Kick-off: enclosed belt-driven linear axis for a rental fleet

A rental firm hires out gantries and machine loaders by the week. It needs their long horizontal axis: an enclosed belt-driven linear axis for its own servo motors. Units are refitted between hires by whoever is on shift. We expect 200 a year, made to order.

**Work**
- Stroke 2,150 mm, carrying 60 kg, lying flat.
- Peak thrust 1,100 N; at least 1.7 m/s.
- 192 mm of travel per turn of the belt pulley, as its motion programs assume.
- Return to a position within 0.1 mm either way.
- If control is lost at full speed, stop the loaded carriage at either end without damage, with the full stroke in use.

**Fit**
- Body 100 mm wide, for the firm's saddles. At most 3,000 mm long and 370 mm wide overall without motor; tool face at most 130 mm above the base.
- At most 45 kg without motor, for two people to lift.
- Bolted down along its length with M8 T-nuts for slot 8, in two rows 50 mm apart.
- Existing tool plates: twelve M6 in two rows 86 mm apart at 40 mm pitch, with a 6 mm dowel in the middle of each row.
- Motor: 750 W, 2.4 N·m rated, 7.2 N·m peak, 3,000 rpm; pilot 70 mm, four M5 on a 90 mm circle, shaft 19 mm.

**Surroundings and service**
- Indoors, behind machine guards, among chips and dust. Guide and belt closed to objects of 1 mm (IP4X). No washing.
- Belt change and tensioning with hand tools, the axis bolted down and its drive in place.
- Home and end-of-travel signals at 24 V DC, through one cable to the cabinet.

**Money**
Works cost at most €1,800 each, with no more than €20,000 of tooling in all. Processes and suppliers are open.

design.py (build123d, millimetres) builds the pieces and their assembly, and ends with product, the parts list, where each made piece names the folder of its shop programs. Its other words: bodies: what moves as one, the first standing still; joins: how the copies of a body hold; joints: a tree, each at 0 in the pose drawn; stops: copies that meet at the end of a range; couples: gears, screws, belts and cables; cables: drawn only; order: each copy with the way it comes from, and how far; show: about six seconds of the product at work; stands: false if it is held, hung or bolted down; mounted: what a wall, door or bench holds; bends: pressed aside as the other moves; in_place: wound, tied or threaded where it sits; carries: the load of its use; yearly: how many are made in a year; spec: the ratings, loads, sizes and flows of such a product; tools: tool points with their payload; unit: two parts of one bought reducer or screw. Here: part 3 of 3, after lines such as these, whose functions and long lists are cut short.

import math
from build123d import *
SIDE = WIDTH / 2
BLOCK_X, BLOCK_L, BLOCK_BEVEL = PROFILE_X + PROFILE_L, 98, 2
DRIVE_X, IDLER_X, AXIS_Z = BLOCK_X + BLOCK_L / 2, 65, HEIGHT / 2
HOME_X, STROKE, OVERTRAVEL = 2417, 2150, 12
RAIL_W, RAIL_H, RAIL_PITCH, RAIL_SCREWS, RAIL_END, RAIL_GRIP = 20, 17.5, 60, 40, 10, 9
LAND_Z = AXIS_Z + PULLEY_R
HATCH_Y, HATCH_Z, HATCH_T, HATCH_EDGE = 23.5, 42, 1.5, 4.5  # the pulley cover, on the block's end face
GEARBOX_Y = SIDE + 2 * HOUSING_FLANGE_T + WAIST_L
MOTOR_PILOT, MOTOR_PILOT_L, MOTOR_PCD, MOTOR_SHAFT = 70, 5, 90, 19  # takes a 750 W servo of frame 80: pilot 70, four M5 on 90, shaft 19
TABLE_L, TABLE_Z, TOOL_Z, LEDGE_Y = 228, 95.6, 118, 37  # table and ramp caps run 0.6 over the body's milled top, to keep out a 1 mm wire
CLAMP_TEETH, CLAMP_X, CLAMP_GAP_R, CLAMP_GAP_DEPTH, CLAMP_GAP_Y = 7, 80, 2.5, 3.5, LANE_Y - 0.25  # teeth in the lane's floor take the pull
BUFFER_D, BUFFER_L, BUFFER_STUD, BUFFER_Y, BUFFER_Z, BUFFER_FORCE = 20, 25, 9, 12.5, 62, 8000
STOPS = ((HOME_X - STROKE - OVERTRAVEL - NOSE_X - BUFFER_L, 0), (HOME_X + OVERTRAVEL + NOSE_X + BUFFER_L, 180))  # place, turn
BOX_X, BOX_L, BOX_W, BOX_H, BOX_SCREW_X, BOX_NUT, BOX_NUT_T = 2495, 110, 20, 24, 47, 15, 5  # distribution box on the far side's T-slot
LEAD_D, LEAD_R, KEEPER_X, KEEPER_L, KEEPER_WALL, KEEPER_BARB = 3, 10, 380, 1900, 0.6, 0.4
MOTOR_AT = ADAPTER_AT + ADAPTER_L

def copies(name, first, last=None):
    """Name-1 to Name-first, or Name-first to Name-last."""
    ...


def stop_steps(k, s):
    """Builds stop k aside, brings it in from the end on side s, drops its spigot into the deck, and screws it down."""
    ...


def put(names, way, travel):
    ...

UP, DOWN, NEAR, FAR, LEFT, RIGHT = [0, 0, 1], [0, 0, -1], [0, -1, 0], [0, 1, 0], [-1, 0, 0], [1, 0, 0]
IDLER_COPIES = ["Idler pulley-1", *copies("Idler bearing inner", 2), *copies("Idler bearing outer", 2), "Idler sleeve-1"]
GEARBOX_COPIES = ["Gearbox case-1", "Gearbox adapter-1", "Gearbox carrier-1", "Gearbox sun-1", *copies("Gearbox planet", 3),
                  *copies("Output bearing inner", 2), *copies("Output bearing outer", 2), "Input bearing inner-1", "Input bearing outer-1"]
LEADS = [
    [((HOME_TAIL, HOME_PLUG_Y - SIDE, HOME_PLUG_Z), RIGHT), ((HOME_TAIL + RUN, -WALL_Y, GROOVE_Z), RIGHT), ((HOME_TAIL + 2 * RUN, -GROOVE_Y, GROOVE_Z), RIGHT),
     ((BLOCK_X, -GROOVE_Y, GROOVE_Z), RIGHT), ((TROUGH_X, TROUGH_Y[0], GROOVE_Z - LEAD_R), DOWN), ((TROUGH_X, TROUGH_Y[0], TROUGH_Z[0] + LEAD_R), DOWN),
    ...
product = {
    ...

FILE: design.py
    # Supply: 24 V DC SELV from the user's cabinet, fused there at 0.5 A, 45 mA in all, on pins 5 (+24 V) and 7 (0 V) of the box's M12 plug.
    # Each lead has three cores of 0.14 mm2 and its own M8 plug: +24 V on pole 1, 0 V on 3, signal on 4. It is long enough for its sensor's whole setting.
    #   Lead 1: home sensor, 15 mA, from its keyed plug along the near groove and through the drive block's trough to socket 4 and pin 4, the servo drive's home input.
    #   Lead 2: limit switch at the idler end, 15 mA, along the far groove to socket 1 and pin 1, the drive's negative limit input; open when tripped, cut or unplugged.
    #   Lead 3: limit switch at the drive end, 15 mA, to socket 2 and pin 2, the drive's positive limit input; open when tripped, cut or unplugged.
    # The axis is sold bare: motor, brake, encoder, their cables and the stop button come with the user's servo drive.
    "cables": [{"d": LEAD_D, "finish": "black rubber", "through": [["frame", list(at), way] for at, way in lead]} for lead in LEADS],
    "order": [
        {"put": ["Profile-1"]},
        put(copies("Magnet strip", 2), UP, 20), put("Rail-1", UP, 80), put(copies("Rail screw", RAIL_SCREWS), UP, 90),
        *stop_steps(1, -1),
        # The blocks ride on a short setting rail and are pressed against the shoulder while their screws are tightened; from that rail they run onto the long one.
        {"group": "carriage", "steps": [{"put": ["Carriage-1"]}, put(copies("Grease plug", 2), DOWN, 30), put(copies("Grease plug", 3, 4), FAR, 30), put(copies("Grease seal", 2), DOWN, 30),
                                        put(copies("Guide block", 2), DOWN, 40), put(copies("Carriage screw", 8), DOWN, 50)]},
        put("@carriage", RIGHT, 320), *stop_steps(2, 1),
        put([*copies("Sensor nut", 2), *copies("Sensor nut", 5, 6), *copies("Box nut", 2)], RIGHT, 200), put(copies("Sensor nut", 3, 4), LEFT, 220),
        put(copies("Dowel", 2), RIGHT, 20),
        {"group": "shaft", "steps": [{"put": ["Drive shaft-1"]}, put(["Fixed bearing inner-1", "Fixed bearing outer-1"], FAR, 100), put("Pulley spacer-1", FAR, 90), put(["Key-1", "Coupling key-1"], UP, 20)]},
        # A sleeve through the far bore centres the pulley and backs it while the shaft is pressed in, key to keyway.
        {"group": "drive", "steps": [{"put": ["Drive block-1"]}, put("Drive pulley-1", LEFT, 100), put("@shaft", NEAR, 110), put("Drive spacer-1", FAR, 50),
                                     put(["Drive bearing inner-1", "Drive bearing outer-1"], FAR, 40), put("End washer-1", FAR, 30), put("Shaft screw-1", FAR, 40),
                                     put("Bearing cover-1", FAR, 30), put(copies("Cover screw", 4), FAR, 30)]},
        # The home lead is laid into the open trough before the block goes on; both its plugs stay outside.
        put("@drive", RIGHT, 40), put(copies("Block screw", 4), RIGHT, 130),
        {"group": "idler pulley", "steps": [{"put": IDLER_COPIES}, put("Idler spacer-1", NEAR, 20), put("Idler spacer-2", FAR, 20)]},
        {"group": "idler", "steps": [{"put": ["Idler fork-1"]}, put("@idler pulley", RIGHT, 70), put("Idler axle-1", FAR, 80), put("Axle screw-1", UP, 20)]},
        # With both ends of the body open, the belt is pushed in under the drive pulley and down the return chamber, led by hand round the idler
        put("@idler", LEFT, 110), {"put": ["Belt-1"], "in_place": "threaded"}, put(copies("Belt clamp", 2), UP, 50), put(copies("Clamp screw", 8), UP, 60),
        put("Tension bridge-1", LEFT, 30), put(copies("Bridge screw", 2), LEFT, 40), put(copies("Tension screw", 2), LEFT, 50), put("Lock screw-1", LEFT, 30),
        put("End plate-1", LEFT, 30), put(copies("End plate screw", 2), UP, 50), put("Pulley cover-1", RIGHT, 20), put(copies("Pulley cover screw", 4), RIGHT, 20),
        put(copies("Grease nipple", 2), FAR, 20), put(copies("Strip guide", 2), UP, 30), put(copies("Guide screw", 4), UP, 30), put("Sealing strip-1", UP, 40),
        *[step for k, way in ((1, RIGHT), (2, LEFT)) for step in (
            {"group": f"roller {k}", "steps": [{"put": [f"Strip roller-{k}"]}, put(f"Roller pin-{k}", NEAR, 80)]},
            {"group": f"ramp {k}", "steps": [{"put": [f"Ramp cap-{k}"]}, put(f"Strip wiper-{k}", DOWN, 20), put(f"@roller {k}", way, 30)]}, put(f"@ramp {k}", UP, 40))],
        put("Carriage cover-1", UP, 20), put(copies("Lid screw", 4), UP, 30), put(copies("Strip clamp", 2), UP, 20), put(copies("Strip screw", 4), UP, 20),
        put("Home sensor-1", NEAR, 20), put(copies("Sensor screw", 2), NEAR, 20), put("Sensor flag-1", UP, 40), put(copies("Flag screw", 2), NEAR, 20),
        put("Home plug-1", RIGHT, 20), put(copies("Limit switch", 2), FAR, 20), put(copies("Limit screw", 4), FAR, 20), put("Lead keeper-1", FAR, 20),
        put("Sensor box-1", FAR, 30), put(copies("Box screw", 2), FAR, 40), put(copies("Sensor plug", 3), UP, 12), put("Limit vane-1", FAR, 20), put(copies("Flag screw", 3, 4), FAR, 20),
        {"group": "housing", "steps": [{"put": ["Housing waist-1"]}, put("Inner flange-1", FAR, 20), put(copies("Waist screw", 4), FAR, 40)]},
        put("@housing", NEAR, 60), put(copies("Housing screw", 4), NEAR, 100),
        {"group": "coupling", "steps": [{"put": [*copies("Coupling hub", 2), "Coupling spider-1"]}, put(copies("Hub screw", 2), UP, 40)]},
        put("@coupling", NEAR, 100), put("Outer flange-1", NEAR, 20), put(copies("Waist screw", 5, 8), NEAR, 40), put(GEARBOX_COPIES, NEAR, 60),
        # The motor adapter stands in line with these four: they go in from the side, into the barrel's scallops, and take an angled key.
        {"put": ["Gearbox screw-1"], "path": [[0, -22, 0], [20, 0, 20]]}, {"put": ["Gearbox screw-2"], "path": [[0, -22, 0], [-20, 0, 20]]},
        {"put": ["Gearbox screw-3"], "path": [[0, -22, 0], [-30, 0, 0]]}, {"put": ["Gearbox screw-4"], "path": [[0, -22, 0], [30, 0, 0]]},
    ],
    "show": [{"move": {"travel": -share * STROKE}, "seconds": seconds} for share, seconds in ((1, 2.2), (0.5, 1.4), (0.75, 0.8), (0, 1.8))],
    "tools": [{"on": "Carriage-1", "at": [HOME_X, 0, TOOL_Z], "payload_kg": 60}],
    "carries": [{"on": ["Carriage-1"], "newtons": 600}],
    "spec": {
        "size": [BLOCK_X + BLOCK_L + HATCH_T, GEARBOX_Y + MOTOR_AT + SIDE + BOX_W, TOOL_Z],
        "grams": 38700,
        "volts": 24,
        "mates": [["Gearbox adapter-1", f"PCD {MOTOR_PCD}"], ["Carriage-1", "M6"]],
        "loads": [{"joint": "pulley", "newton_metres": 34}, {"on": "Carriage-1", "newtons": 1100, "way": LEFT, "at": [HOME_X, 0, TOOL_Z]},  # peak of a 750 W servo through 5:1
                  {"on": "Carriage-1", "newtons": 2200, "way": RIGHT, "at": [HOME_X + CLAMP_X, 0, LAND_Z]},  # the belt's tension with that peak
                  {"on": "Idler axle-1", "newtons": 4400, "way": RIGHT, "at": [IDLER_X, 0, AXIS_Z]},
                  {"on": "Stop bracket-2", "newtons": BUFFER_FORCE, "way": RIGHT, "at": [STOPS[1][0], 0, BUFFER_Z]}],  # a run into the buffers
    },
    "stands": False,
    "mounted": ["Profile-1"],
}
